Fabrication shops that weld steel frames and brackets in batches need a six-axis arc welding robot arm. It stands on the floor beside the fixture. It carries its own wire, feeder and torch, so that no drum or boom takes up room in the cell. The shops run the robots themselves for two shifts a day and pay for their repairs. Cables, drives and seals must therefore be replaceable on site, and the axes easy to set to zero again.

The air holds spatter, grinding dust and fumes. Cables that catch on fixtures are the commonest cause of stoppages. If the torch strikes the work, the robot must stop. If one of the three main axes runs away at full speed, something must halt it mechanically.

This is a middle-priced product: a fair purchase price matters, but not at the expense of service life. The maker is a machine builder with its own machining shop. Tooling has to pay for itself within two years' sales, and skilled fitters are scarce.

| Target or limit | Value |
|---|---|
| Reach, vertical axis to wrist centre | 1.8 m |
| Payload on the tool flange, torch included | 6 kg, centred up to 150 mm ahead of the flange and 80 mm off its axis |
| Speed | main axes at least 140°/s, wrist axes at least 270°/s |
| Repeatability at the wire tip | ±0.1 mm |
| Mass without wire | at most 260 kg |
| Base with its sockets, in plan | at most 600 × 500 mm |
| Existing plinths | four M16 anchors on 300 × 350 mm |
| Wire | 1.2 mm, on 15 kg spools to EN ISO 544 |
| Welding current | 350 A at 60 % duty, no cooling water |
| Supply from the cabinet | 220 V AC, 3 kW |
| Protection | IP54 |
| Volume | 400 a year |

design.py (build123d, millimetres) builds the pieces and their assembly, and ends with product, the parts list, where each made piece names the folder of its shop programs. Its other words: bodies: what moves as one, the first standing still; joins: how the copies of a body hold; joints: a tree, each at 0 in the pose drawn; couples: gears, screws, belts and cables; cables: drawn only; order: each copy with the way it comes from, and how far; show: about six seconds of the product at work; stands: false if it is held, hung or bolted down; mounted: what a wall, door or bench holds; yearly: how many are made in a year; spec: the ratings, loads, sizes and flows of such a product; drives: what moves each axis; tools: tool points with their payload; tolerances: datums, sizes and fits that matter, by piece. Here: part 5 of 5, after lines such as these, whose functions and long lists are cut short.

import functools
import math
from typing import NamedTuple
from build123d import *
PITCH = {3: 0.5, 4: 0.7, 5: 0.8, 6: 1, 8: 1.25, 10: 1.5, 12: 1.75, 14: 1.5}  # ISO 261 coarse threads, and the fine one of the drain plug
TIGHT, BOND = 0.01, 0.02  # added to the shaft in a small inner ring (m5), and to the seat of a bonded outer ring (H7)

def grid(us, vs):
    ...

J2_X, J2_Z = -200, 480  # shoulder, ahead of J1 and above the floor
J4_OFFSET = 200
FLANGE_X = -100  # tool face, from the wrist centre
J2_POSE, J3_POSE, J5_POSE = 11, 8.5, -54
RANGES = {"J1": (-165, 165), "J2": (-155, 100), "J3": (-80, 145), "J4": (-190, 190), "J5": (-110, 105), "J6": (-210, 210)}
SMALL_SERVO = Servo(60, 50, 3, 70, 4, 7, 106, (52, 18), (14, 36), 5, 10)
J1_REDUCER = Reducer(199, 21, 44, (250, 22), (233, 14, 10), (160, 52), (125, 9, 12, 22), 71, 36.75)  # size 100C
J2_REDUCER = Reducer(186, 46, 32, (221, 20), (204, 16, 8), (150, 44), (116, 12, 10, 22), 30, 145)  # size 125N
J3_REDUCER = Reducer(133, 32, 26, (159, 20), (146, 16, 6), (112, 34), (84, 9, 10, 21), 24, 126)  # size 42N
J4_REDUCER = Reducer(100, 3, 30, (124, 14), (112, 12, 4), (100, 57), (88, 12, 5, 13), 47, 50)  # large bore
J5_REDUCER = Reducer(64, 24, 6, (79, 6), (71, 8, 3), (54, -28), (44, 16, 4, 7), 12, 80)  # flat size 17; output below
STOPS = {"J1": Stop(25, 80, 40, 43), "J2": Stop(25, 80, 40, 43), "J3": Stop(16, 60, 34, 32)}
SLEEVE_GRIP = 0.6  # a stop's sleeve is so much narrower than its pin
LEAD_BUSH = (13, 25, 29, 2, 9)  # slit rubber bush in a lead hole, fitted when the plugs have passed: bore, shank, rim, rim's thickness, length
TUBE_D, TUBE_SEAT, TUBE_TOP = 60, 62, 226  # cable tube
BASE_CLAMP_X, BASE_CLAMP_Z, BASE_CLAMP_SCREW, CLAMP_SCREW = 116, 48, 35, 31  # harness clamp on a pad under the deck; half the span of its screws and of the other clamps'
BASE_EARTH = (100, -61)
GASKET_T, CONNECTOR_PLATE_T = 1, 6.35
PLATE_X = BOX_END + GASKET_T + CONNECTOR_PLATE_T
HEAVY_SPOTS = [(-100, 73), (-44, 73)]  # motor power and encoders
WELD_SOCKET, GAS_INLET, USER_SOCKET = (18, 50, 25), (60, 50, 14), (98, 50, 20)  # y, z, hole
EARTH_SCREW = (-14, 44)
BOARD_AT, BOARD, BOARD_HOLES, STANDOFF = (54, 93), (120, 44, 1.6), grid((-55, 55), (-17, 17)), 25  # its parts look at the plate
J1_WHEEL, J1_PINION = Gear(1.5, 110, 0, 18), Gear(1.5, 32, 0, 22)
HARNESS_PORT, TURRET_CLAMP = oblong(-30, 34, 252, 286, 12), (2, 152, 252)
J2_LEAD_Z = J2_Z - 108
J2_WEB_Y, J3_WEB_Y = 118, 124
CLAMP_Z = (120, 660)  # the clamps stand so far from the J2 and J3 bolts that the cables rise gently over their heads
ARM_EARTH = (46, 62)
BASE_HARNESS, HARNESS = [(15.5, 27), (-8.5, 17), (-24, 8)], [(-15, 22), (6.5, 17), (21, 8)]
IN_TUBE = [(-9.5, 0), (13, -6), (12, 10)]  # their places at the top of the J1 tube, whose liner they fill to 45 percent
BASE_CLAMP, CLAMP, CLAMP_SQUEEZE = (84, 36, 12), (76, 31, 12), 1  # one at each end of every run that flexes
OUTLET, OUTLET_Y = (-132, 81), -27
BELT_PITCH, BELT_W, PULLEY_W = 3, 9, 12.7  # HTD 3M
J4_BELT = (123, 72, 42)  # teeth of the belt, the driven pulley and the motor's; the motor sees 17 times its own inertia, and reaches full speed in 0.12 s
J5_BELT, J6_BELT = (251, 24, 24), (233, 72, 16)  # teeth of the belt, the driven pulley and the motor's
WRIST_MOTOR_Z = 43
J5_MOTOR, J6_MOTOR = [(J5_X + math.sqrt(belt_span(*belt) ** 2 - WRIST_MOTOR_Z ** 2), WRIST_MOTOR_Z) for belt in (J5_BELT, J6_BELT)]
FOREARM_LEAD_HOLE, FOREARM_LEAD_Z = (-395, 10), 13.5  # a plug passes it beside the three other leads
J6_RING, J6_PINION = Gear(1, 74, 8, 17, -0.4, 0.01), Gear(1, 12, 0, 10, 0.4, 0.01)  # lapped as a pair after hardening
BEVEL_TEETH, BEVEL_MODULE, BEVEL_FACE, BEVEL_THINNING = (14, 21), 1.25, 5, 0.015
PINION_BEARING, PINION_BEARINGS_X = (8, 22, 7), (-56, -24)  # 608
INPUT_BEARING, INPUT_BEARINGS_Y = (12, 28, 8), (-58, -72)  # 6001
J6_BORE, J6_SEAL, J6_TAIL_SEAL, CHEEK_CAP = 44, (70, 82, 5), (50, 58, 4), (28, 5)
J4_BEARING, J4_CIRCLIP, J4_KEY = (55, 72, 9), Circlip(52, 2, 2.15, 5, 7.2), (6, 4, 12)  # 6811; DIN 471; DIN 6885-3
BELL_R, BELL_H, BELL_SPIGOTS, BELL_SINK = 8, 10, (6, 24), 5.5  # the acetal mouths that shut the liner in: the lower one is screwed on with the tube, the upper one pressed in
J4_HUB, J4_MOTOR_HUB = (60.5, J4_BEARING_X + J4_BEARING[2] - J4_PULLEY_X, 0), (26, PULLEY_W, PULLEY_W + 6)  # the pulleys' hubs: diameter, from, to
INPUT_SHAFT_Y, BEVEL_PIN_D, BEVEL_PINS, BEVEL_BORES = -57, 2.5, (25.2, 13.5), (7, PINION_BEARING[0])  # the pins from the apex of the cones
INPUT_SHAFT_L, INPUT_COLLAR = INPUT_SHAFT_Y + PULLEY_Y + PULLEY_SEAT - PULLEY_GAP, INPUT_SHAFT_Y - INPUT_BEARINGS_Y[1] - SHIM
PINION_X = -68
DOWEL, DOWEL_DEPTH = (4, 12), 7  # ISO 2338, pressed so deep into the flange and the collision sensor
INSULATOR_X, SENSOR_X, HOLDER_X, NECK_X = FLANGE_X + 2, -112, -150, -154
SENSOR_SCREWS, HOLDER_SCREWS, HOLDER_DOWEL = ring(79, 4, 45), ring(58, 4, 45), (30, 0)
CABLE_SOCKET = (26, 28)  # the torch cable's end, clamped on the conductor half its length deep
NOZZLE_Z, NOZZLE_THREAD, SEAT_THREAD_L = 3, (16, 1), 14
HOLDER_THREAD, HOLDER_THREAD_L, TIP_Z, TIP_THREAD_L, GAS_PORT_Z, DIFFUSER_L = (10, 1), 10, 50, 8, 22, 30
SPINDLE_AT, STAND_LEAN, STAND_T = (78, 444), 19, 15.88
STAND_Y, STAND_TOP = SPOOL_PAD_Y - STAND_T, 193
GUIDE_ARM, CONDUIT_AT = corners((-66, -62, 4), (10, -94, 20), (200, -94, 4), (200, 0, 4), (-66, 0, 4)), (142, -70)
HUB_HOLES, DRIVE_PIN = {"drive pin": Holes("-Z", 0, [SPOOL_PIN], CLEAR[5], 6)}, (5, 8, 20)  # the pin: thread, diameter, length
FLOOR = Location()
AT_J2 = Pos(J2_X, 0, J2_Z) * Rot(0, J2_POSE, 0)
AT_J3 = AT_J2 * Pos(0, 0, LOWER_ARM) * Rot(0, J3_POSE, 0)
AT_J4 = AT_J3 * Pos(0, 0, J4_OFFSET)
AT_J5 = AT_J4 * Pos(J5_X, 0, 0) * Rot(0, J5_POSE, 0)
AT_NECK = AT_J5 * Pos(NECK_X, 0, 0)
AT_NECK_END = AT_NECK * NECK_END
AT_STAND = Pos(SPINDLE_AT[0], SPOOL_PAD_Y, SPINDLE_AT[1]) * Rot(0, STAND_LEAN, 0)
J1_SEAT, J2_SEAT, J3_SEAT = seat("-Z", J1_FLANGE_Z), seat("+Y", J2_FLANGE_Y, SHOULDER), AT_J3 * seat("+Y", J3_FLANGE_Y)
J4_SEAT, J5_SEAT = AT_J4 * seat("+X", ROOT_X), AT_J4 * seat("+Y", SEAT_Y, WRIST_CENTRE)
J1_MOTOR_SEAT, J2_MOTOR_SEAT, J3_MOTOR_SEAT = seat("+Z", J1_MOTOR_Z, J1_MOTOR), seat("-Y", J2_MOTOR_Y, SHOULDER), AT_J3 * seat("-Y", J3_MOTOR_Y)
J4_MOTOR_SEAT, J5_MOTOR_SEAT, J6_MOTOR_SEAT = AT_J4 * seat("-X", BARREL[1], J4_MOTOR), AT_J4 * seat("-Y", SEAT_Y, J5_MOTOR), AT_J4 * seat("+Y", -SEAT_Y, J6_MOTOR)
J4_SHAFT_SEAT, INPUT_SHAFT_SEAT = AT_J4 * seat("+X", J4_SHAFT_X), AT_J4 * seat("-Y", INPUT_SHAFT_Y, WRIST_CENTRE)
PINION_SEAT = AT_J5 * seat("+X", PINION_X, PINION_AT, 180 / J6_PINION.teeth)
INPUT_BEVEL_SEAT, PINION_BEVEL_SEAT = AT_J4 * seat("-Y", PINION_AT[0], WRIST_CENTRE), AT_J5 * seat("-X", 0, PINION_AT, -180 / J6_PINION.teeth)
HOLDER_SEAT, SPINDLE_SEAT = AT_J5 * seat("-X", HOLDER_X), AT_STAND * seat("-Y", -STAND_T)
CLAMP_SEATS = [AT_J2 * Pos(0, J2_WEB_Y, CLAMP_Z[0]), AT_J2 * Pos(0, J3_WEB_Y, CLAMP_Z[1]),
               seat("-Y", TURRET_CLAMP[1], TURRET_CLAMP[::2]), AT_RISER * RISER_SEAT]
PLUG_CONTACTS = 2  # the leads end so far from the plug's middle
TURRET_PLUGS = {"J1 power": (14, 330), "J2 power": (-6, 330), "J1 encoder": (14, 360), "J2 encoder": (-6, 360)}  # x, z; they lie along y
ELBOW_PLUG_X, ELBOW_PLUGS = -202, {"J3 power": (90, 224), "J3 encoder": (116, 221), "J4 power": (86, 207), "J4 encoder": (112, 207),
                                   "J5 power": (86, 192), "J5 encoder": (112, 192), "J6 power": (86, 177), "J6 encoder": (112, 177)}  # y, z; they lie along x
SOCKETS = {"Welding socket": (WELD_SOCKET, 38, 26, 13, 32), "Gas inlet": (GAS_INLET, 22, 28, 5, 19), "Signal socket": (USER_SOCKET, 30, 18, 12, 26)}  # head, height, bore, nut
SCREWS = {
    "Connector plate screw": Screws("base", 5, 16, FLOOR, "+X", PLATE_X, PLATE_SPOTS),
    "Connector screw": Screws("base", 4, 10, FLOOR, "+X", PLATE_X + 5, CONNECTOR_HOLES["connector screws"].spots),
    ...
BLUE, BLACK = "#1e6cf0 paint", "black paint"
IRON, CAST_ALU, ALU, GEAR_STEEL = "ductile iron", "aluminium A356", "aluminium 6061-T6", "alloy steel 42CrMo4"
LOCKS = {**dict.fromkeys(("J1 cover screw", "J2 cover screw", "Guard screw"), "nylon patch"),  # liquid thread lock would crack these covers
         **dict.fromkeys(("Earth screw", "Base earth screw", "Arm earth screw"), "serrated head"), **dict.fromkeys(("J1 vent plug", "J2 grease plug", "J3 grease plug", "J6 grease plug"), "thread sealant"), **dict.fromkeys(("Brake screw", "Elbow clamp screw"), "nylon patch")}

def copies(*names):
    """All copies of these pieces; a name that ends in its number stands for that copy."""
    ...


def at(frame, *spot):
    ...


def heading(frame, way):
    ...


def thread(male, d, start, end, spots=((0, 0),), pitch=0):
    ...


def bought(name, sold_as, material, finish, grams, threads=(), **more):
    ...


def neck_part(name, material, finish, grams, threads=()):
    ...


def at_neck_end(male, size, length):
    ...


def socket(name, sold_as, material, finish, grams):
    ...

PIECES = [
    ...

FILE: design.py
    *[bought(f"{axis} stop pin", f"unhardened parallel pin {d} m6 x {length}, steel, ISO 2338", "structural steel S355", "steel", round(d * d * length / 163))
      | bought(f"{axis} stop sleeve", f"polyurethane rubber buffer sleeve {d - SLEEVE_GRIP} x {sleeve} x {length - depth}", "TPU", "black rubber", round((sleeve ** 2 - d * d) * (length - depth) / 1100, 1))
      for axis, (d, length, depth, sleeve) in STOPS.items()],
    bought("Lead bush", f"slit push-in rubber cable bush for a {LEAD_BUSH[1]} mm hole", "rubber NBR", "black rubber", 4),
    bought("Lead slot grommet", "slit oblong rubber grommet 38 x 15", "rubber NBR", "black rubber", 2),
    bought("Power lead plug", "flat in-line plug and socket, latched, keyed and coded, 6 poles 600 V 30 A", "PBT-GF30 V0", "black plastic", 22),
    bought("Small lead plug", "flat in-line plug and socket, latched, keyed and coded, 12 poles 250 V 5 A", "PBT-GF30 V0", "black plastic", 9),
    bought("J4 belt", f"timing belt HTD 3M {J4_BELT[0] * BELT_PITCH} x {BELT_W}", "rubber CR", "black rubber", 8, flexible=True),
    bought("J4 pulley", f"timing pulley HTD 3M {J4_BELT[1]} teeth, keyed bore {J4_BEARING[0]}", ALU, "aluminium", 52),
    bought("J4 motor pulley", f"timing pulley HTD 3M {J4_BELT[2]} teeth, keyed bore {SMALL_SERVO.shaft[0]}", ALU, "aluminium", 42,
           [{"male": False, "d": 3, "pitch": PITCH[3], **{end: [0, d / 2, sum(J4_MOTOR_HUB[1:]) / 2] for end, d in (("from", J4_MOTOR_HUB[0]), ("to", SMALL_SERVO.shaft[0]))}}]),
    *[bought(f"{axis} belt", f"timing belt HTD 3M {belt[0] * BELT_PITCH} x {BELT_W}", "rubber CR", "black rubber", 16, flexible=True)
      | bought(f"{axis} pulley", f"timing pulley HTD 3M {belt[1]} teeth, {bore}", ALU, "aluminium", grams)
      | bought(f"{axis} motor pulley", f"timing pulley HTD 3M {belt[2]} teeth, D bore 8", ALU, "aluminium", round(belt[2] ** 2 / 45))
      for axis, belt, bore, grams in (("J5", J5_BELT, "D bore 8", 13), ("J6", J6_BELT, "double D bore 12", 86))],
    bought("J6 bevel pinion", "bevel gear module 1.25, 14 teeth, hardened and lapped with its mate", "case-hardening steel 16MnCr5", "steel", 13),
    bought("J6 bevel wheel", "bevel gear module 1.25, 21 teeth, hardened and lapped with its mate", "case-hardening steel 16MnCr5", "steel", 17),
    *[bought(name, f"coiled spring pin ISO 8750 {BEVEL_PIN_D} x {length}", "spring steel", "blackened steel", length / 40) for name, length in (("Bevel pinion pin", 12), ("Bevel wheel pin", 16))],
    bought("Spool drive pin", "round spacer 8 x 20, tapped M5", "mild steel S235", "zinc steel", 5, thread(False, DRIVE_PIN[0], 0, DRIVE_PIN[2])),
    {f"{name} dowel": {"bought": "ISO2338 {}x{}".format(*DOWEL)} for name in ("Tool", "Sensor", "Holder")},
    {"Board standoff": {"bought": f"STANDOFF M3x{STANDOFF}"}, "Neck clamp nut": {"bought": "ISO4032 M5"}},
    bought("Earth lug", "toothed earth lug M5 for 4 mm2", "copper", "tin", 2),
    bought("J4 key", "parallel key DIN 6885-3 A 6 x 4 x 12", "steel C45", "steel", 2), bought("J4 circlip", "external circlip DIN 471 55 x 2", "spring steel", "blackened steel", 11, flexible=True),
    bought("Cheek cap", "end cap seal 28 x 5 NBR", "rubber NBR", "black rubber", 3), bought("Drag washer", "friction washer 20 x 37 x 2 with D bore", "phenolic laminate", "brown plastic", 2),
    bought("Base connector", "heavy-duty connector size 16B, bulkhead housing with keyed male modules 500 V, 12 pins of 40 A and 17 of 10 A", "aluminium A380", "grey paint", 280),
    bought("Encoder connector", "heavy-duty connector size 16B, bulkhead housing with keyed female insert, 40 poles 10 A", "aluminium A380", "grey paint", 260),
    socket("Welding socket", "welding current panel socket 50-70, insulated, 400 A", "brass C360", "black plastic", 130),
    socket("Gas inlet", "bulkhead gas coupling M14 for 8 mm hose", "brass C360", "brass", 55),
    socket("Signal socket", "circular panel socket M20, 12 pins, keyed", "zinc", "nickel", 45),
    bought("Wire feeder", "four-roll wire feeder 24 V 80 W with insulating foot", "aluminium A380", "#929497 paint", 4200),
    bought("Gas valve", "solenoid gas valve 24 V 5 W with bracket", "brass C360", "light grey plastic", 220),
    bought("Collision sensor", "hollow torch collision sensor with 24 V switch", ALU, BLACK, 520,
           thread(False, 4, SENSOR_X - HOLDER_X, SENSOR_X - HOLDER_X - 12, HOLDER_SCREWS)),
    bought("Torch cable socket", "insulated collet clamp of the torch cable, 350 A, for the neck's conductor", "brass C360", "black plastic", 70),
    neck_part("Torch neck", "stainless steel 304", BLACK, 98, at_neck_end(True, NOZZLE_THREAD, SEAT_THREAD_L)), neck_part("Neck insulation", "PTFE", "white plastic", 13),

    neck_part("Neck conductor", "copper", "copper", 168, at_neck_end(False, HOLDER_THREAD, HOLDER_THREAD_L + 1)), neck_part("Neck liner", "spring steel", "steel", 20),
    bought("Nozzle seat", "nozzle seat M16x1 for a 350 A torch", "brass C360", "brass", 38,
           thread(False, NOZZLE_THREAD[0], -SEAT_THREAD_L, 0, pitch=NOZZLE_THREAD[1]) + thread(True, NOZZLE_THREAD[0], NOZZLE_Z, 15, pitch=NOZZLE_THREAD[1])),
    bought("Gas diffuser", "ceramic gas diffuser for a 350 A torch", "ceramic", "white plastic", 4),
    bought("Tip holder", "contact tip holder M10x1 to M6 for a 350 A torch", "copper", "copper", 27,
           thread(True, HOLDER_THREAD[0], 0, -HOLDER_THREAD_L, pitch=HOLDER_THREAD[1]) + thread(False, 6, TIP_Z, TIP_Z - TIP_THREAD_L)),
    bought("Gas nozzle", "gas nozzle M16x1, 14 mm mouth, for a 350 A torch", "copper", "chrome", 54, thread(False, NOZZLE_THREAD[0], 0, 14, pitch=NOZZLE_THREAD[1])),
    bought("Contact tip", "contact tip M6 x 28 for 1.2 mm wire", "copper", "copper", 9, thread(True, 6, 0, -TIP_THREAD_L)),
    bought("Brake washer", "large washer DIN 440 11 x 34 x 3", "mild steel S235", "zinc steel", 19), bought("Hub cap", "push-in rubber plug for a 38 mm bore", "rubber NBR", "black rubber", 7),
    bought("Hub circlip", "shaft circlip DIN 471 20 x 1.2, groove 19 x 1.3", "spring steel", "blackened steel", 1.3, flexible=True),
    bought("Conduit fitting", "insulating wire conduit bulkhead fitting M16", "PA6-GF30", "black plastic", 14, thread(True, 16, 0, -STAND_T - 20, pitch=1.5)),
    bought("Conduit nut", "panel nut M16x1.5", "PA6-GF30", "black plastic", 2, thread(False, 16, 0, 5, pitch=1.5)),
    bought("Wire spool", "spool of 1.2 mm welding wire, 15 kg", "PS", "#686868 plastic", 15800, prop=True),
    {name: {"bought": f"{s.standard} M{s.d}x{s.length} with " + LOCKS.get(name, "thread lock")} for name, s in SCREWS.items()},
]

NECK_PARTS = ("Torch neck", "Neck insulation", "Neck conductor", "Neck liner")
TURRET_PLUG_COPIES = [f"{kind} lead plug-{k}" for kind in ("Power", "Small") for k in (1, 2)]
ELBOW_PLUG_COPIES = [copy for copy in copies("Power lead plug", "Small lead plug") if copy not in TURRET_PLUG_COPIES]
BODIES = {
    "base": ["Base", "J1 reducer carrier", "J1 face O-ring"],
    "turret": ["Turret", "J1 reducer case", "J1 case O-ring", "J1 bearing outer ring", "J1 tube seal", "J1 motor", "J1 motor O-ring", "J1 grease nipple", "J1 motor cover",
               "J2 reducer case", "J2 case O-ring", "J2 motor", "J2 motor O-ring", "J2 grease nipple", "J2 motor cover", "J2 stop pin", "J2 stop sleeve", "Lead slot grommet",
               *TURRET_PLUG_COPIES, "Harness clamp-3", "Spool upright", "Wire guide arm", "Conduit fitting", "Conduit nut", "Spool guard back", "Spool guard band", "Spool spindle", "Drag washer", "Hub circlip", "Brake spring", "Brake washer"],
    "J1 wheel": ["J1 reducer centre gear", "J1 centre wheel", "J1 bearing inner ring"],
    "J1 rotor": ["J1 motor rotor", "J1 pinion"],
    "J2 rotor": ["J2 motor rotor", "J2 reducer input gear"],
    "spool": ["Spool hub", "Spool drive pin", "Wire spool", "Spool nut", "Hub cap"],
    "lower arm": ["Lower arm", "J2 reducer output", "J3 reducer output", "J2 face O-ring", "J3 face O-ring", "Harness clamp-1", "Harness clamp-2", "Earth lug-3"],
    "elbow": ["Elbow housing", "J3 reducer case", "J3 case O-ring", "J3 motor", "J3 motor O-ring", "J3 grease nipple", "J3 stop pin", "J3 stop sleeve", "Outlet cap", "Elbow cable cover",
              "Clamp riser", "Harness clamp-4", *ELBOW_PLUG_COPIES, "J4 reducer disc", "J4 bearing outer ring", "J4 gear plate", "J4 motor", "J4 nut plate", "J4 belt", "J4 gear cover",
              "Feeder shelf", "Wire feeder", "Gas valve"],
    "J3 rotor": ["J3 motor rotor", "J3 reducer input gear"],
    "J4 shaft": ["J4 wave generator", "J4 hollow shaft", "J4 key", "J4 circlip", "J4 bearing inner ring", "J4 pulley"],
    "J4 rotor": ["J4 motor rotor", "J4 motor pulley"],
    "forearm": ["Forearm", "J4 reducer case", "J4 cable sleeve", "Forearm gasket", "Near forearm cover", "Far forearm cover", "Wrist motor plate-1", "Wrist motor plate-2",
                "J5 motor", "J6 motor", "J5 belt", "J6 belt", "J5 reducer housing", "Trunnion bearing outer ring", "Lead bush"],
    "J5 input": ["J5 wave generator", "J5 pulley"],
    "J5 rotor": ["J5 motor rotor", "J5 motor pulley"],
    "wrist": ["Wrist body", "J5 reducer output", "J5 trunnion", "Trunnion bearing inner ring", "Input bearing outer ring", "J6 eccentric sleeve", "Sleeve shim", "Pinion bearing outer ring", "Cheek cap",
              "J6 tail seal", "J6 bearing outer ring", "J6 retainer", "J6 seal"],
    "J6 rotor": ["J6 motor rotor", "J6 motor pulley"],
    "J6 input": ["J6 input shaft", "Input bearing inner ring", "J6 bevel pinion", "Bevel pinion pin", "Input shim", "J6 pulley"],
    "J6 pinion": ["J6 pinion shaft", "Pinion bearing inner ring", "J6 pinion spacer", "Pinion shim", "J6 bevel wheel", "Bevel wheel pin"],
    "flange": ["Tool flange", "J6 ring gear", "J6 bearing inner ring", "Tool dowel", "Torch insulator", "Collision sensor", "Sensor dowel", "Torch holder", "Holder dowel", *NECK_PARTS,
               "Neck clamp nut", "Nozzle seat", "Torch cable socket", "Tip holder", "Gas diffuser", "Contact tip", "Gas nozzle"],
}
PRESSED = [("J1 bearing inner ring", "J1 reducer centre gear"), ("J1 tube seal", "Turret"), ("Board standoff", "Connector plate"),
           ("J4 bearing outer ring", "J4 gear plate"), ("J4 cable sleeve", "Forearm"), ("Trunnion bearing outer ring", "Forearm"),
           ("Input bearing inner ring-1", "J6 bevel pinion"), ("Input bearing inner ring-2", "J6 input shaft"), ("Pinion bearing inner ring", "J6 pinion shaft"),
           ("Hub cap", "Spool hub"), ("Sensor dowel", "Collision sensor"), ("Holder dowel", "Collision sensor"), ("Bevel pinion pin", "J6 input shaft"), ("Bevel wheel pin", "J6 pinion shaft"),
           ("Cheek cap", "Wrist body"), ("J6 tail seal", "Wrist body"), ("J6 seal", "J6 retainer"), ("Tool dowel", "Tool flange"),
           ("Upper bell mouth", "J1 cable tube"), ("J1 stop pin", "Base"), ("J2 stop pin", "Turret"), ("J3 stop pin", "Elbow housing"), ("Lead slot grommet", "Turret"), ("Lead bush", "Forearm"),
           *[(sleeve, pin) for axis in STOPS for sleeve, pin in zip(copies(f"{axis} stop sleeve"), copies(f"{axis} stop pin"))]]
BONDED = [("Input bearing outer ring", "J5 trunnion"), ("Pinion bearing outer ring", "J6 eccentric sleeve"),  # they slide in with retaining compound, so nothing is pressed through the balls
          ("J1 bearing outer ring", "Turret"), ("Spool guard band", "Spool guard back")]


def hinge(name, on, moves, frame, way, **more):
    return {"name": name, "type": "hinge", "on": on, "moves": moves, "at": at(frame, 0, 0, 0), "axis": heading(frame, way), **more}


def axis(name, on, moves, frame, way, pose=0):
    return hinge(name, on, moves, frame, way, range=[end - pose for end in RANGES[name]])


def couple(follows, drive, ratio, *between, **more):
    return {"follows": follows, "drive": drive, **({"ratio": ratio} if ratio else {}), "between": copies(*between), **more}


def drive(name, rated, peak, speed, **more):
    return {"joint": name, "by": copies(f"{name} motor", f"{name} motor rotor"), "rated": rated, "peak": peak, "speed": speed, "brake": True, **more}


def put(frame, way, travel, *names):
    """One step for each name; a tuple of names goes in together."""
    return [{"put": copies(*(name if isinstance(name, tuple) else [name])), "from": heading(frame, way), "travel": travel} for name in names]


def first(*names):
    return [{"put": copies(*names)}]


def tighten(*names):
    return [step for name in names for step in put(SCREWS[name].frame, SCREWS[name].way, SCREWS[name].length + 5, name)]


def aside(name, frame, way, travel, *steps):
    """A group that is built on the bench and then goes in as one."""
    return [{"group": name, "steps": sum(steps, [])}, {"put": [f"@{name}"], "from": heading(frame, way), "travel": travel}]


def rings(name, number=1):
    return f"{name} bearing inner ring-{number}", f"{name} bearing outer ring-{number}"


def wrist_motor(name, way, plate):
    return aside(f"{name} motor", AT_J4, way, 130, first(f"{name} motor", f"{name} motor rotor"), put(AT_J4, way, 25, plate), tighten(f"{name} motor screw")) + tighten(f"{name} tension screw")


def belt_set(name, way, travel):
    """A motor slides too little to let its belt over a flange, so the belt is laid round the loose pulleys and goes on with them."""
    return aside(f"{name} belt set", AT_J4, way, travel, first(f"{name} pulley"), put(AT_J4, way, 20, f"{name} belt", f"{name} motor pulley"))


def belt_drive(name, way):
    return belt_set(name, way, 20) + tighten(f"{name} motor pulley screw", f"{name} pulley screw")


WRIST_STEPS = [
    first("Wrist body"), put(AT_J5, "-X", 45, "J6 tail seal"),
    aside("J6 output", AT_J5, "-X", 45, first("J6 ring gear"), put(AT_J5, "-X", 20, rings("J6")),
          aside("tool flange", AT_J5, "-X", 20, first("Tool flange"), put(AT_J5, "-X", 15, "Tool dowel")), tighten("Ring gear screw")),
    put(AT_J5, "+X", 100, "Sleeve shim"),
    aside("J6 pinion", AT_J5, "+X", 100, first("J6 pinion shaft"), put(AT_J5, "+X", 55, rings("Pinion"), "J6 pinion spacer", "J6 eccentric sleeve", rings("Pinion", 2), "Pinion shim", "J6 bevel wheel"),
          put(PINION_BEVEL_SEAT, "+X", 20, "Bevel wheel pin")),
    tighten("J6 mesh screw", "J6 grease plug"), put(AT_J5, "+X", 12, "Cheek cap"),
    aside("J6 retainer", AT_J5, "-X", 20, first("J6 retainer"), put(AT_J5, "-X", 10, "J6 seal")), tighten("Retainer screw"),
]
FOREARM_STEPS = [
    first("Forearm"), aside("wrist", AT_J5, "-X", 160, *WRIST_STEPS),
    put(AT_J4, "+Y", 45, ("J5 reducer housing", "J5 reducer output", "J5 wave generator")), tighten("J5 reducer screw"), put(AT_J4, "-Y", 125, "J5 output screw"),
    put(AT_J4, "-Y", 20, rings("Trunnion")),
    aside("trunnion", AT_J4, "-Y", 40, first("J6 bevel pinion"), put(AT_J4, "-Y", 20, "Input shim-1", rings("Input"), "J6 input shaft"), put(INPUT_BEVEL_SEAT, "+X", 15, "Bevel pinion pin"),
          put(AT_J4, "-Y", 35, "J5 trunnion", "Input shim-2", rings("Input", 2))),
    tighten("Trunnion screw"),
    wrist_motor("J5", "+Y", "Wrist motor plate-1"), wrist_motor("J6", "-Y", "Wrist motor plate-2"), belt_drive("J5", "+Y"), belt_drive("J6", "-Y"),
    put(AT_J4, "+X", 30, "J4 cable sleeve"), put(AT_J4, "+X", 260, ("J4 reducer case", "J4 reducer disc", "J4 wave generator")), tighten("J4 case screw"),
    put(AT_J4, "+X", 200, "J4 hollow shaft"), tighten("J4 shaft screw"),
]
UPPER_ARM_STEPS = [
    first("Elbow housing"), put(AT_J3, "+Y", 40, "J3 stop pin", "J3 stop sleeve"),
    aside("J3 reducer", AT_J3, "+Y", 45, first("J3 reducer case", "J3 reducer output"), put(AT_J3, "-Y", 35, "J3 case O-ring"), put(AT_J3, "+Y", 5, "J3 face O-ring")),
    tighten("J3 case bolt"),
    put(AT_J3, "-Y", 50, "J3 grease nipple"),
    aside("J3 motor", AT_J3, "-Y", 110, first("J3 motor", "J3 motor rotor"), put(AT_J3, "+Y", 60, "J3 motor O-ring", "J3 reducer input gear"), tighten("J3 draw screw")), tighten("J3 motor screw"),
    aside("forearm", AT_J4, "-X", 250, *FOREARM_STEPS), tighten("J4 disc screw"),
    aside("J4 gear plate", AT_J4, "+X", 70, first("J4 gear plate"), put(AT_J4, "+X", 15, rings("J4")), put(AT_J4, "-X", 45, ("J4 motor", "J4 motor rotor")), put(AT_J4, "+X", 30, "J4 nut plate"),
          tighten("J4 motor screw")),
    tighten("Gear plate screw"), put(J4_SHAFT_SEAT, "+X", 6, "J4 key"),
    belt_set("J4", "+X", 50), tighten("J4 pulley set screw"), put(AT_J4, "+X", 50, "J4 circlip"),
    put(AT_J4, "+X", 50, "J4 gear cover"), tighten("Gear cover screw"),
]
TURRET_STEPS = [
    first("Turret"), put(FLOOR, "-Z", 100, "J1 tube seal"),
    aside("J1 reducer", FLOOR, "-Z", 90, first("J1 reducer case", "J1 reducer carrier", "J1 reducer centre gear"), put(FLOOR, "+Z", 75, "J1 case O-ring", "J1 centre wheel"),
          tighten("J1 wheel screw"), put(FLOOR, "+Z", 20, rings("J1")), put(FLOOR, "-Z", 5, "J1 face O-ring")), tighten("J1 case bolt"),
    put(FLOOR, "+Z", 100, "J1 grease nipple"), tighten("J1 vent plug"),
]
ORDER = [
    first("Base"), put(FLOOR, "+Z", 50, "J1 stop pin", "J1 stop sleeve"), put(FLOOR, "+Y", 15, "J1 drain plug"), aside("turret", FLOOR, "+Z", 120, *TURRET_STEPS), tighten("J1 carrier bolt"),
    aside("cable tube", FLOOR, "-Z", 230, first("J1 cable tube"), put(FLOOR, "+Z", 160, "J1 tube O-ring"), put(FLOOR, "-Z", 150, "J1 tube liner", "Lower bell mouth")), tighten("Cable tube screw"),
    [{"put": copies("Upper bell mouth"), "path": [[0, 0, BELL_SPIGOTS[1] + 2], [20, 0, 0], [0, 0, 90]]}],
    aside("J1 motor", FLOOR, "+Z", 150, first("J1 motor", "J1 motor rotor"), put(FLOOR, "-Z", 55, "J1 motor O-ring", "J1 pinion"), tighten("J1 pinion set screw")), tighten("J1 motor screw"),
    put(FLOOR, "-Z", 70, "Earth lug-2", "Base clamp"), tighten("Base earth screw", "Base clamp screw"),
    aside("J2 reducer", FLOOR, "+Y", 60, first("J2 reducer case", "J2 reducer output"), put(FLOOR, "-Y", 50, "J2 case O-ring"), put(FLOOR, "+Y", 5, "J2 face O-ring")),
    tighten("J2 case bolt"),
    put(FLOOR, "+Y", 50, "J2 stop pin", "J2 stop sleeve"), put(FLOOR, "-Y", 20, "Lead slot grommet", "J2 grease nipple"),
    aside("J2 motor", FLOOR, "-Y", 100, first("J2 motor", "J2 motor rotor"), put(FLOOR, "+Y", 90, "J2 motor O-ring", "J2 reducer input gear"), tighten("J2 draw screw")), tighten("J2 motor screw"),
    put(FLOOR, "+Y", 50, "Lower arm"), tighten("J2 output bolt"), aside("upper arm", FLOOR, "-Y", 80, *UPPER_ARM_STEPS), tighten("J3 output bolt", "J2 grease plug", "J3 grease plug"),
    put(FLOOR, "+Y", 50, "Earth lug-3", "Harness clamp-1", "Harness clamp-2", "Clamp riser"), tighten("Riser screw"),
    put(CLAMP_SEATS[-1], "+Y", 50, "Harness clamp-4"), put(FLOOR, "+Z", 20, "Harness clamp-3"),
    tighten("Arm earth screw", "Lower clamp screw", "Upper clamp screw", "Elbow clamp screw", "Turret clamp screw"),
    put(FLOOR, "+Z", 90, tuple(TURRET_PLUG_COPIES)), put(FLOOR, "+Y", 70, tuple(ELBOW_PLUG_COPIES)),
    put(AT_J3, "-Y", 15, "Outlet cap"), tighten("Outlet cap screw"), put(AT_J4, "-Z", 90, "Lead bush"),
    put(AT_J4, "+Y", 30, "Forearm gasket-2", "Far forearm cover"), put(AT_J4, "-Y", 30, "Forearm gasket-1", "Near forearm cover"), tighten("Far cover screw", "Near cover screw"),
    put(AT_J3, "+Y", 15, "Elbow cable cover"), tighten("Cable cover screw"),
    put(FLOOR, "+X", 10, "Connector gasket"),
    aside("connector plate", FLOOR, "+X", 60, first("Connector plate"), put(FLOOR, "+X", 30, "Board standoff", "Base connector", "Encoder connector", *SOCKETS), tighten("Connector screw"),
          put(FLOOR, "-X", 25, *[f"{name} nut" for name in SOCKETS], "Encoder battery board", "Earth lug-1"), tighten("Board screw", "Earth screw")), tighten("Connector plate screw"),
    put(FLOOR, "+X", 10, "Hatch gasket", "Battery hatch"), tighten("Hatch screw"),
    put(FLOOR, "+Z", 90, "J1 motor cover", "J1 cover screw"), put(FLOOR, "-Y", 180, "J2 motor cover"), tighten("J2 cover screw"),
    aside("feeder", AT_J3, "+X", 80, first("Feeder shelf"), put(AT_J3, "+Z", 20, "Gas valve"), tighten("Valve screw"), put(AT_J3, "+Z", 120, "Wire feeder"), tighten("Feeder screw")),
    tighten("Shelf screw"),
    put(AT_J5, "-X", 25, "Torch insulator"), tighten("Insulator screw"),
    aside("collision sensor", AT_J5, "-X", 20, first("Collision sensor"), put(AT_J5, "+X", 15, "Sensor dowel"), put(AT_J5, "-X", 15, "Holder dowel")), tighten("Sensor screw"),
    aside("torch", AT_J5, "-X", 20, first("Torch holder"),
          aside("torch neck", AT_J5, "-X", 100, first(*NECK_PARTS), put(AT_NECK_END, "+Z", 80, "Nozzle seat", "Gas diffuser", "Tip holder", "Contact tip", "Gas nozzle")),
          put(AT_J5, "+Y", 10, "Neck clamp nut"), tighten("Neck clamp screw"), put(AT_J5, "+X", 35, "Torch cable socket")), tighten("Holder screw"),
    aside("stand", FLOOR, "-Y", 30, first("Spool upright"), put(AT_STAND, "-Y", 20, "Spool spindle"), tighten("Spindle bolt"), put(AT_STAND, "+Z", 20, "Wire guide arm"),
          tighten("Guide arm screw"), put(AT_STAND, "+Z", 45, "Conduit fitting"), put(AT_STAND, "-Z", 25, "Conduit nut")), tighten("Stand bolt"),
    aside("guard", FLOOR, "-Y", 140, first("Spool guard back"), put(FLOOR, "-Y", 10, "Spool guard band")), tighten("Guard screw"),
    put(FLOOR, "-Y", 110, "Drag washer-1"), aside("hub", FLOOR, "-Y", 120, first("Spool hub"), put(FLOOR, "-Y", 12, "Spool drive pin"), tighten("Drive pin screw")),
    put(FLOOR, "-Y", 130, "Drag washer-2", "Hub circlip", "Brake spring", "Brake washer"), tighten("Brake screw"), put(FLOOR, "-Y", 130, "Hub cap", "Wire spool", "Spool nut"),
]


def cable(d, *legs, finish="black rubber"):
    """A cable that springs through the spots of each leg: its body, its frame and the spots in that frame."""
    spots = [(body, Vector(at(frame, *spot))) for body, frame, *run in legs for spot in run]
    line = Spline([spot for _, spot in spots])
    return {"d": d, "finish": finish, "through": [[body, [round(v, 2) for v in spot], [round(v, 3) for v in line.tangent_at(spot)]] for body, spot in spots]}


def clamped(d):
    """How far a squeezed cable's middle lies off the seat of its clamp."""
    return (d - CLAMP_SQUEEZE) / 2


def through_j1(k, *under_the_deck):
    """The way of the harness, the welding cable or the gas hose through the base clamp and, with a quarter turn, up the J1 tube."""
    u, d = BASE_HARNESS[k]
    return [("base", FLOOR, *[(BASE_CLAMP_X - along, u, BASE_CLAMP_Z - clamped(d)) for along in IN_CLAMP], *under_the_deck),
            ("base", Rot(0, 0, -90), (*IN_TUBE[k], 110)), ("turret", Rot(0, 0, -45), (*IN_TUBE[k], 155)), ("turret", FLOOR, (*IN_TUBE[k], 200))]


def up_the_arm(k, over_the_tube, j2_loop, j3_loop):
    """Their way on, out of the turret and through the lower arm to the elbow's clamp. A loop has its spots on the link before the joint and on the link behind it."""
    (u, d), (x, y, z) = HARNESS[k], TURRET_CLAMP
    lift = clamped(d)
    return [("turret", FLOOR, *over_the_tube, *[(x + u, y + along, z + lift) for along in IN_CLAMP], *j2_loop[0]),
            ("lower arm", AT_J2, *j2_loop[1], *[(u, J2_WEB_Y + lift, CLAMP_Z[0] + along) for along in IN_CLAMP], (u, J2_WEB_Y + lift + 4, CLAMP_Z[0] + 50), (u, 136, 240), (u, 136, 400), (u, 135, 560),
             (u, J3_WEB_Y + lift + 4, CLAMP_Z[1] - 50), *[(u, J3_WEB_Y + lift, CLAMP_Z[1] + along) for along in IN_CLAMP], *j3_loop[0]),
            ("elbow", AT_J3, *j3_loop[1]), ("elbow", CLAMP_SEATS[-1], *[(u, lift, along) for along in IN_CLAMP])]


BASE_BRANCH, TURRET_BRANCH, ELBOW_BRANCH = (144, BASE_HARNESS[0][0], 35), (*IN_TUBE[0], 200), (-195, 111, 126)  # where leads join and leave the harness
IN_CLAMP, IN_PLUG = (-CLAMP[2] / 2, CLAMP[2] / 2), (PLUG_CONTACTS, 12, 22)  # cables run straight through a clamp and out of a plug
WRIST_BUNDLE, BUNDLE_Y = grid((-2.6, 2.6), (-2.6, 2.6)), 12.5  # the four wrist leads, which lie beside the torch cable in J4
POWER_SOCKET, ENCODER_SOCKET = (25, 24), (21.5, -30)  # of a wrist motor: off its axis, and from the forearm's middle towards its flange


def turret_leads(d, plug, before, *onward):
    """The harness's lead to a plug under the J1 motor cover, and the lead from there to the J1 or the J2 motor."""
    x, z = TURRET_PLUGS[plug]
    return [cable(d, ("turret", FLOOR, TURRET_BRANCH, *before, *[(x, y, z) for y in IN_PLUG[::-1]])), cable(d, ("turret", FLOOR, *[(x, -y, z) for y in IN_PLUG], *onward))]


def plugged(d, plug, before, onward, *legs):
    """The harness's lead to a plug under the elbow's cable cover, and the motor's lead from there on."""
    y, z = ELBOW_PLUGS[plug]
    return [cable(d, ("elbow", AT_J3, ELBOW_BRANCH, *before, *[(ELBOW_PLUG_X - u, y, z) for u in IN_PLUG[::-1]])),
            cable(d, ("elbow", AT_J3, *[(ELBOW_PLUG_X + u, y, z) for u in IN_PLUG], *onward), *legs)]


def elbow_leads(d, plug, before, down_the_neck, spot, *outside):
    """From the plug down the neck and out through the outlet cap."""
    return plugged(d, plug, before, [*down_the_neck, *[(OUTLET[0] + spot[0], y, OUTLET[1] + spot[1]) for y in (0, -20, -40)], *outside])


def wrist_leads(plug, k, before, round_the_gear, under_the_bush, *inside):
    """From the plug through the J4 sleeve and the forearm's bush to a socket of a wrist motor."""
    (u, v), (x, y) = WRIST_BUNDLE[k], FOREARM_LEAD_HOLE
    return plugged(5, plug, before, [*round_the_gear, (-66, BUNDLE_Y + u, J4_OFFSET + v)],
                   ("forearm", AT_J4, *[(along, BUNDLE_Y + u, v) for along in (-90, -130, -230, -290, -318)], *under_the_bush, (x + v, y + u, FOREARM_LEAD_Z + LEAD_BUSH[4] / 2), *inside))


def motor_socket(motor, side, reach, y):
    """The face of a socket on a wrist motor; the two motors lie head to tail."""
    return motor[0] + side * reach, side * y, WRIST_MOTOR_Z


INSIDE_PLATE, EARTH_WIRE = PLATE_X - CONNECTOR_PLATE_T, "#9ab52e plastic"
# Rails, all from the controller cabinet through the base connectors:
# 220 V AC from six servo drives: J1 and J2 10 A (30 peak) and J3 6 A (18) on nine 40 A pins; J4 1.6 A (5), J5 and J6 1.2 A (4) on nine 10 A pins; base connector, robot harness, power lead of each motor.
# 24 V DC 3 A for the six spring-set brakes, switched by the drives' brake outputs; six 10 A pins and a 40 A return, two cores in each power lead. The cabinet's stop button cuts the drives and this rail.
# 5 V DC 1 A for the six encoders; encoder connector, whose female insert takes no power plug, harness, encoder leads. The board's 3.6 V lithium cell keeps their turn counts through a fuse and a diode.
# 24 V DC 4 A from the welding source for the feeder and the gas valve, and the input of the collision switch; signal socket, harness, their leads.
# Welding current 350 A at 60 percent duty: welding socket, 70 mm2 cable (400 A at that duty), feeder, torch cable, neck conductor, tip holder, contact tip; it returns by the work clamp.
# The torch cable carries the gas and a wire liner, which meets the neck's. Spool, conduit, feeder, the neck's outer tube and the nozzle are insulated.
# Earth: base connector to the plate's lug, on to the base's, and by a core of the harness to the lower arm's; a core in each power lead earths its motor and the casting that carries it.
# Slack: the loops in the connector box let the plate come 80 mm off with its cables on; the harness's J3 loop is 40 longer than the stretched arm needs, and the welding
# cable's bows further out, so that it flexes gently beside the folded arm; the torch cable's bow is 19 longer than the straight wrist needs.
CABLES = [
    cable(20, ("base", FLOOR, (PLATE_X - 14, *HEAVY_SPOTS[0]), (252, -89, 83), (233, -50, 98), (236, 1, 84), (212, 25, 54), (176, 20, 37), BASE_BRANCH)),
    cable(13, ("base", FLOOR, (PLATE_X - 14, *HEAVY_SPOTS[1]), (261, -36, 89), (242, -9, 114), (220, 36, 106), (198, 47, 67), (173, 28, 42), BASE_BRANCH)),
    cable(8, ("base", FLOOR, (INSIDE_PLATE - 17, *USER_SOCKET[:2]), (249, 97, 59), (232, 87, 86), (232, 56, 105), (226, 22, 92), (204, 10, 67), (178, 13, 43), BASE_BRANCH)),
    cable(5, ("base", FLOOR, (PLATE_X - STANDOFF + 2, 14, 104), (284, -11, 101), (267, -30, 109), (244, -20, 123), (242, 10, 124), (238, 31, 97), (213, 35, 69), (179, 27, 50), BASE_BRANCH)),
    cable(3, ("base", FLOOR, (INSIDE_PLATE - 2.6, EARTH_SCREW[0], EARTH_SCREW[1] + 17), (286, -16, 69), (272, -36, 64), (264, -70, 58), (274, -90, 53), (PLATE_X - 14, -92, 50)), finish=EARTH_WIRE),
    cable(3, ("base", FLOOR, (INSIDE_PLATE - 2.6, EARTH_SCREW[0], EARTH_SCREW[1] + 17), (282, -12, 70), (256, -20, 66), (238, -62, 66), (244, -116, 52), (216, -112, 38), (186, -88, 44), (150, -68, 50),
              (BASE_EARTH[0] + 17, BASE_EARTH[1], TUBE_SEAT - 2.6)), finish=EARTH_WIRE),
    cable(3, ("lower arm", AT_J2, (HARNESS[0][0], 146, 62), (8, 158, 73), (33, 158, 88), (46, 142, 97), (48, 128, 90), (ARM_EARTH[0], J2_WEB_Y + 2.6, ARM_EARTH[1] + 17)), finish=EARTH_WIRE),
    cable(BASE_HARNESS[0][1], ("base", FLOOR, BASE_BRANCH), *through_j1(0, (83, 15, 28), (52, 11, 21), (19, 8, 33), (1, 9, 61))),
    cable(HARNESS[0][1], ("turret", FLOOR, TURRET_BRANCH),
          *up_the_arm(0, [(-8, 13, 239), (-10, 48, 265), (-15, 99, 272)], ([(-19, 194, 273), (-66, 253, 309), (-165, 259, 385)], [(-13, 190, -7), (-17, 141, 56)]),
                      ([(8, 169, 735), (-6, 202, 761)], [(-30, 211, 4), (-115, 160, 27), (-177, 127, 51)])), ("elbow", AT_J3, ELBOW_BRANCH)),
    cable(HARNESS[1][1], ("base", FLOOR, (INSIDE_PLATE - 17, WELD_SOCKET[0] - 11, WELD_SOCKET[1]), (280, -17, 50), (271, -49, 41), (248, -69, 32), (216, -73, 26), (184, -57, 26), (156, -23, 35)),
          *through_j1(1, (91, -11, 36), (64, -15, 26), (28, -17, 29), (1, -14, 51), (-9, -11, 82)),
          *up_the_arm(1, [(13, 7, 243), (10, 46, 272), (7, 103, 271)], ([(4, 194, 272), (-44, 250, 322), (-144, 264, 400)], [(7, 207, -1), (4, 152, 45)]),
                      ([(20, 140, 708), (53, 204, 764), (16, 254, 802)], [(-57, 244, 51), (-117, 180, 45), (-159, 139, 60)])),
          ("elbow", AT_J3, (-172, 107, 132), (-138, 87, 179), (-43, 70, 175), (-13, 47, 169), (4, 27, 176), (14, 10, 190))),
    cable(HARNESS[2][1], ("base", FLOOR, (INSIDE_PLATE - 17, *GAS_INLET[:2]), (255, 53, 48), (235, 15, 41), (241, -36, 37), (213, -69, 43), (173, -62, 47), (147, -35, 46)),
          *through_j1(2, (89, -23, 46), (63, -15, 40), (27, -8, 42), (6, -9, 71)),
          *up_the_arm(2, [(9, 22, 240), (20, 56, 263), (22, 101, 275)], ([(20, 193, 275), (-27, 252, 330), (-129, 261, 405)], [(26, 183, -3), (27, 136, 57)]),
                      ([(39, 141, 736), (4, 174, 794)], [(-84, 162, 18), (-125, 134, 26), (-150, 120, 55)])),
          ("elbow", AT_J3, (-161, 95, 138), (-148, 80, 161), (-115, 79, 171), (-83, 74, 149), (-76, 46, 120), (-72, 6, 116), (-55, -23, 125), (-34, -44, 138))),
    *turret_leads(8, "J1 power", [(-1, 9, 257), (2, 47, 293), (11, 41, 320)], (6, -54, 314), (-10, -66, 290), (-24, -46, 266), (-18, -14, 267), (27.5, 0, 294)),
    *turret_leads(6, "J1 encoder", [(-9, 9, 244), (-3, 32, 299), (9, 43, 344)], (20, -45, 346), (31, -42, 322), (37, -16, 315), (35, 6, 338), (37.3, 0, 369)),
    *turret_leads(8, "J2 power", [(-18, 14, 238), (-25, 40, 267), (-10, 48, 312)], (-8, -44, 317), (-25, -48, 280), (-82, -22, 277), (-146, -1, 323), (-187, -9, 368),
                  (J2_X - 5, -35, J2_LEAD_Z), (J2_X - 9, -83, 387), (J2_X - 4, -108, 401)),
    *turret_leads(6, "J2 encoder", [(-15, 13, 249), (-18, 34, 301), (-12, 43, 344)], (-5, -50, 336), (-26, -57, 283), (-82, -32, 291), (-137, -12, 326), (-173, -11, 361),
                  (J2_X + 5, -35, J2_LEAD_Z), (J2_X + 2, -96, 382), (J2_X + 2, -151, 398), (J2_X, -188, 411)),
    *elbow_leads(7, "J3 power", [(-221, 107, 154), (-246, 98, 188), (-242, 92, 213)], [(-164, 92, 214), (-190, 82, 136), (-179, 49, 117), (-147, 29, 89)], (4, -4), (-116, -62, 62), (-92, -66, 30), (-69, -56, 8)),
    *elbow_leads(5, "J3 encoder", [(-216, 117, 150), (-238, 121, 184), (-238, 117, 211)], [(-161, 121, 203), (-191, 102, 145), (-192, 53, 118), (-158, 27, 90)], (-4, -4), (-124, -70, 64), (-96, -112, 28), (-59, -127, 0)),
    *elbow_leads(5, "J4 power", [(-217, 100, 149), (-238, 94, 177), (-237, 88, 198)], [(-164, 88, 193), (-175, 85, 158), (-176, 56, 128), (-147, 30, 100)], (4, 4), (-124, -68, 98), (-134, -90, 132), (-150, -97.5, 160)),
    *elbow_leads(5, "J4 encoder", [(-221, 105, 144), (-246, 106, 174), (-238, 111, 199)], [(-159, 115, 185), (-191, 94, 147), (-190, 51, 128), (-156, 27, 101)], (-4, 4), (-150, -66, 102), (-182, -88, 138), (-203, -97.5, 167)),
    *wrist_leads("J5 power", 3, [(-221, 101, 141), (-241, 93, 162), (-237, 86, 184)], [(-161, 82, 184), (-136, 76, 188), (-91, 82, 223), (-34, 50, 218), (-42, 23, 207)], [(-355, 19, -9), (-382, 18, -6)],
                 (-400, 18, 40), (-434, 23, 45), motor_socket(J5_MOTOR, 1, *POWER_SOCKET)),
    *wrist_leads("J5 encoder", 2, [(-219, 112, 142), (-239, 110, 169), (-235, 111, 185)], [(-163, 109, 189), (-133, 100, 184), (-78, 87, 206), (-30, 59, 208), (-22, 27, 200)], [(-347, 10, -1), (-380, 7, -3)],
                 (-395, 0, 45), (-438, -25, 47), motor_socket(J5_MOTOR, 1, *ENCODER_SOCKET)),
    *wrist_leads("J6 power", 0, [(-219, 98, 133), (-239, 88, 152), (-236, 86, 169)], [(-168, 83, 175), (-147, 76, 178), (-51, 87, 177), (-21, 74, 195), (-19, 27, 192)], [(-344, 7, -7), (-379, 1, -15)],
                 (-402, -20, 51), (-450, -48, 39), (-494, -49, 35), (-517, -21, 36), (-517, 21, 37), (-541, 51, 37), (-582, 43, 36), (-602, 10, 36), (-593, -16, 41), motor_socket(J6_MOTOR, -1, *POWER_SOCKET)),
    *wrist_leads("J6 encoder", 1, [(-217, 116, 132), (-239, 119, 151), (-236, 115, 170)], [(-162, 108, 177), (-130, 101, 175), (-65, 100, 169), (-23, 56, 188), (-29, 29, 197)], [(-354, 15, -16), (-385, 17, -17)],
                 (-411, -1, 56), (-450, -41, 57), (-494, -50, 50), (-516, -19, 49), (-514, 25, 49), (-545, 49, 49), (-593, 54, 56), (-646, 35, 54), (-629, 6, 45), (-589, 24, 43), motor_socket(J6_MOTOR, -1, *ENCODER_SOCKET)),
    cable(5, ("elbow", AT_J3, ELBOW_BRANCH, (-174, 85, 129), (-147, 76, 153), (-72, 87, 152), (-16, 57, 139), (12, 21, 141), (36, -7, 146))),
    cable(4, ("elbow", AT_J3, ELBOW_BRANCH, (-174, 113, 147), (-141, 103, 162), (-73, 91, 158), (-19, 57, 149), (-3, 11, 153), (1, -28, 162))),
    cable(3, ("elbow", AT_J3, ELBOW_BRANCH, (-178, 96, 150), (-151, 78, 171), (-61, 67, 171), (-39, 40, 181), (-42, 16, 183), (-66, 4, J4_OFFSET - 15)),
          ("forearm", AT_J4, *[(x, 4, -15) for x in (-90, -130, -230, -325)], (-432, 7, -16), (-533, -20, -16), (-639, -23, -5), (-729, -10, 29), (-809, 8, 15)), ("wrist", AT_J5, (-47, 15, 0)),
          ("flange", AT_J5, (FLANGE_X, 15, 0), (SENSOR_X - 14, J6_BORE / 2, 0))),
    cable(9, ("elbow", AT_J4, (30, -44, -60), (47, -63, -52), (51, -84, -29), (48, -86, 8), (22, -70, 29), (-11, -43, 19), (-34, -12, 6))),
    cable(22, ("elbow", AT_J4, (-4, 0, 0), (-62, -5, 0)), ("forearm", AT_J4, *[(x, -5, 0) for x in (-130, -230, -325)], (-428, -19, -6), (-535, -40, -9), (-641, -44, 1), (-731, -29, 28), (-807, -7, 10)),
          ("wrist", AT_J5, (-47, 0, 0)), ("flange", AT_J5, (FLANGE_X, 0, 0), (NECK_X + CABLE_SOCKET[1] / 2, 0, 0))),
    cable(13, ("turret", AT_STAND, (*CONDUIT_AT, STAND_TOP + STAND_T + 6), (*CONDUIT_AT, STAND_TOP + STAND_T + 20)),  # the wire conduit, 2 m long for the arm's full range
          ("turret", FLOOR, (323, -230, 686), (392, -169, 719), (474, -118, 696), (626, -79, 575), (787, 1, 502), (852, 71, 528), (886, 136, 595), (877, 192, 731)),
          ("elbow", FLOOR, (749, 179, 941), (577, 103, 1104), (401, 33, 1236)), ("elbow", AT_J4, (250, 0, -2), (218, 0, 0))),
    cable(1.2, ("turret", AT_STAND, (131, CONDUIT_AT[1], 0), (*CONDUIT_AT, STAND_TOP - 20)), finish="copper"),

    cable(1.2, ("flange", AT_NECK_END, (0, 0, TIP_Z + 20), (0, 0, TIP_Z + 35)), finish="copper"),
]

product = {
    "name": "Six-axis arc welding robot",
    "yearly": 400,
    "pieces": {name: entry for entries in PIECES for name, entry in entries.items()},
    "bodies": {body: copies(*names, *[name for name, s in SCREWS.items() if s.body == body]) for body, names in BODIES.items()},
    "joins": [[copy, *copies(seat_name), how] for how, pairs in (("press", PRESSED), ("glue", BONDED)) for name, seat_name in pairs for copy in copies(name)]
    + [["Torch cable socket-1", "Neck conductor-1", "clamp"], ["Torch neck-1", "Torch holder-1", "clamp"]],
    "joints": [
        axis("J1", "base", "turret", FLOOR, "+Z"), axis("J2", "turret", "lower arm", AT_J2, "+Y", J2_POSE), axis("J3", "lower arm", "elbow", AT_J3, "+Y", J3_POSE),
        axis("J4", "elbow", "forearm", J4_SEAT, "+Z"), axis("J5", "forearm", "wrist", AT_J5, "+Y", J5_POSE), axis("J6", "wrist", "flange", AT_J5 * Pos(FLANGE_X, 0, 0), "+X"),
        hinge("J1 wheel", "turret", "J1 wheel", J1_SEAT, "-Z"), hinge("J1 rotor", "turret", "J1 rotor", J1_MOTOR_SEAT, "+Z"),
        hinge("J2 rotor", "turret", "J2 rotor", J2_SEAT, "+Z"), hinge("J3 rotor", "elbow", "J3 rotor", J3_SEAT, "+Z"),
        hinge("J4 shaft", "elbow", "J4 shaft", J4_SHAFT_SEAT, "+Z"), hinge("J4 rotor", "elbow", "J4 rotor", J4_MOTOR_SEAT, "-Z"),
        hinge("J5 input", "forearm", "J5 input", J5_SEAT, "+Z"), hinge("J5 rotor", "forearm", "J5 rotor", J5_MOTOR_SEAT, "-Z"),
        hinge("J6 pinion", "wrist", "J6 pinion", PINION_SEAT, "+Z"),
        hinge("J6 input", "wrist", "J6 input", INPUT_SHAFT_SEAT, "-Z"),  # its belt holds it to the forearm, so the J6 motor also follows J5
        hinge("J6 rotor", "forearm", "J6 rotor", J6_MOTOR_SEAT, "+Z"),
        hinge("spool", "turret", "spool", SPINDLE_SEAT, "+Z", holds_by=["Drag washer-2", "Spool hub-1"]),
    ],
    "couples": [
        couple("J1 wheel", "J1", -J1_REDUCER.ratio, "J1 reducer centre gear", "J1 reducer carrier", unit=True),
        couple("J1 rotor", "J1 wheel", -J1_WHEEL.teeth / J1_PINION.teeth, "J1 pinion", "J1 centre wheel"),
        couple("J2 rotor", "J2", J2_REDUCER.ratio, "J2 reducer input gear", "J2 reducer output", unit=True),
        couple("J3 rotor", "J3", -J3_REDUCER.ratio, "J3 reducer input gear", "J3 reducer output", unit=True),
        couple("J4 shaft", "J4", J4_REDUCER.ratio + 1, "J4 wave generator", "J4 reducer case", unit=True),
        couple("J4 rotor", "J4 shaft", None, "J4 motor pulley", "J4 pulley", belt="J4 belt-1"),
        couple("J5 input", "J5", -J5_REDUCER.ratio, "J5 wave generator", "J5 reducer output", unit=True),
        couple("J5 rotor", "J5 input", None, "J5 motor pulley", "J5 pulley", belt="J5 belt-1"),
        couple("J6 pinion", "J6", -J6_RING.teeth / J6_PINION.teeth, "J6 pinion shaft", "J6 ring gear"),
        couple("J6 input", "J6 pinion", -BEVEL_TEETH[1] / BEVEL_TEETH[0], "J6 bevel pinion", "J6 bevel wheel"),
        couple("J6 rotor", "J6 input", None, "J6 motor pulley", "J6 pulley", belt="J6 belt-1"),
    ],
    # Motor torque times ratio and efficiency, or the reducer's limit where that is less. At full speed the motors turn 3400 to 4500 rpm.
    "drives": [drive("J1", 755, 2200, 160), drive("J2", 890, 2650, 160), drive("J3", 400, 1020, 169),
               drive("J4", 30, 90, 301), drive("J5", 22, 43, 338), drive("J6", 16, 32, 535, **{"with": "J5"})],
    "tools": [{"on": "Tool flange-1", "at": at(AT_J5, FLANGE_X, 0, 0), "payload_kg": 6}],
    "cables": CABLES,  # the harness is drawn in from the base, flat plugs first, before its clamps and the covers go on; the leads that meet at a branch run on inside it
    "tolerances": {"J6 input shaft": {"features": [{"at": [(INPUT_BEARING[0] + TIGHT) / 2, 0, INPUT_COLLAR + INPUT_BEARING[2] / 2], "size": "h6"}]},  # the seats of the pressed inner rings
                   "J6 pinion shaft": {"features": [{"at": [(PINION_BEARING[0] + TIGHT) / 2, 0, PINION_BEARINGS_X[1] - PINION_X], "size": "h5"}]}},
    "order": sum(ORDER, []),
    "show": [
        {"move": {"J1": -35, "J2": -50, "J3": -5, "J5": 10}, "seconds": 1.3},
        {"move": {"J1": 30, "J2": -48, "J3": -8, "J4": 20, "J6": -60}, "seconds": 2, "steady": True},
        {"move": {"J1": 45, "J2": -25, "J3": -25, "J4": -60, "J5": 60, "J6": 160}, "seconds": 1.4},
        {"move": {"J1": 0, "J2": 0, "J3": 0, "J4": 0, "J5": 0, "J6": 0}, "seconds": 1.3},
    ],
    "stands": False,  # four M16 anchors, which the user supplies, hold it to the floor
    "mounted": ["Base-1"],
    "spec": {"grams": 228000, "volts": 220, "watts": 3000,  # the mass is an estimate: the arm with its stand, feeder and torch, without wire
             "ip": 54,  # of the gear cases, motors and plugs; the castings' cable ways are open
             "flows": [{"of": "argon", "bar": 0.2, "in": at(AT_NECK, -4, 0, 2.9), "out": at(AT_NECK_END, 5.5, 0, 68), "bore": 2}]},
}
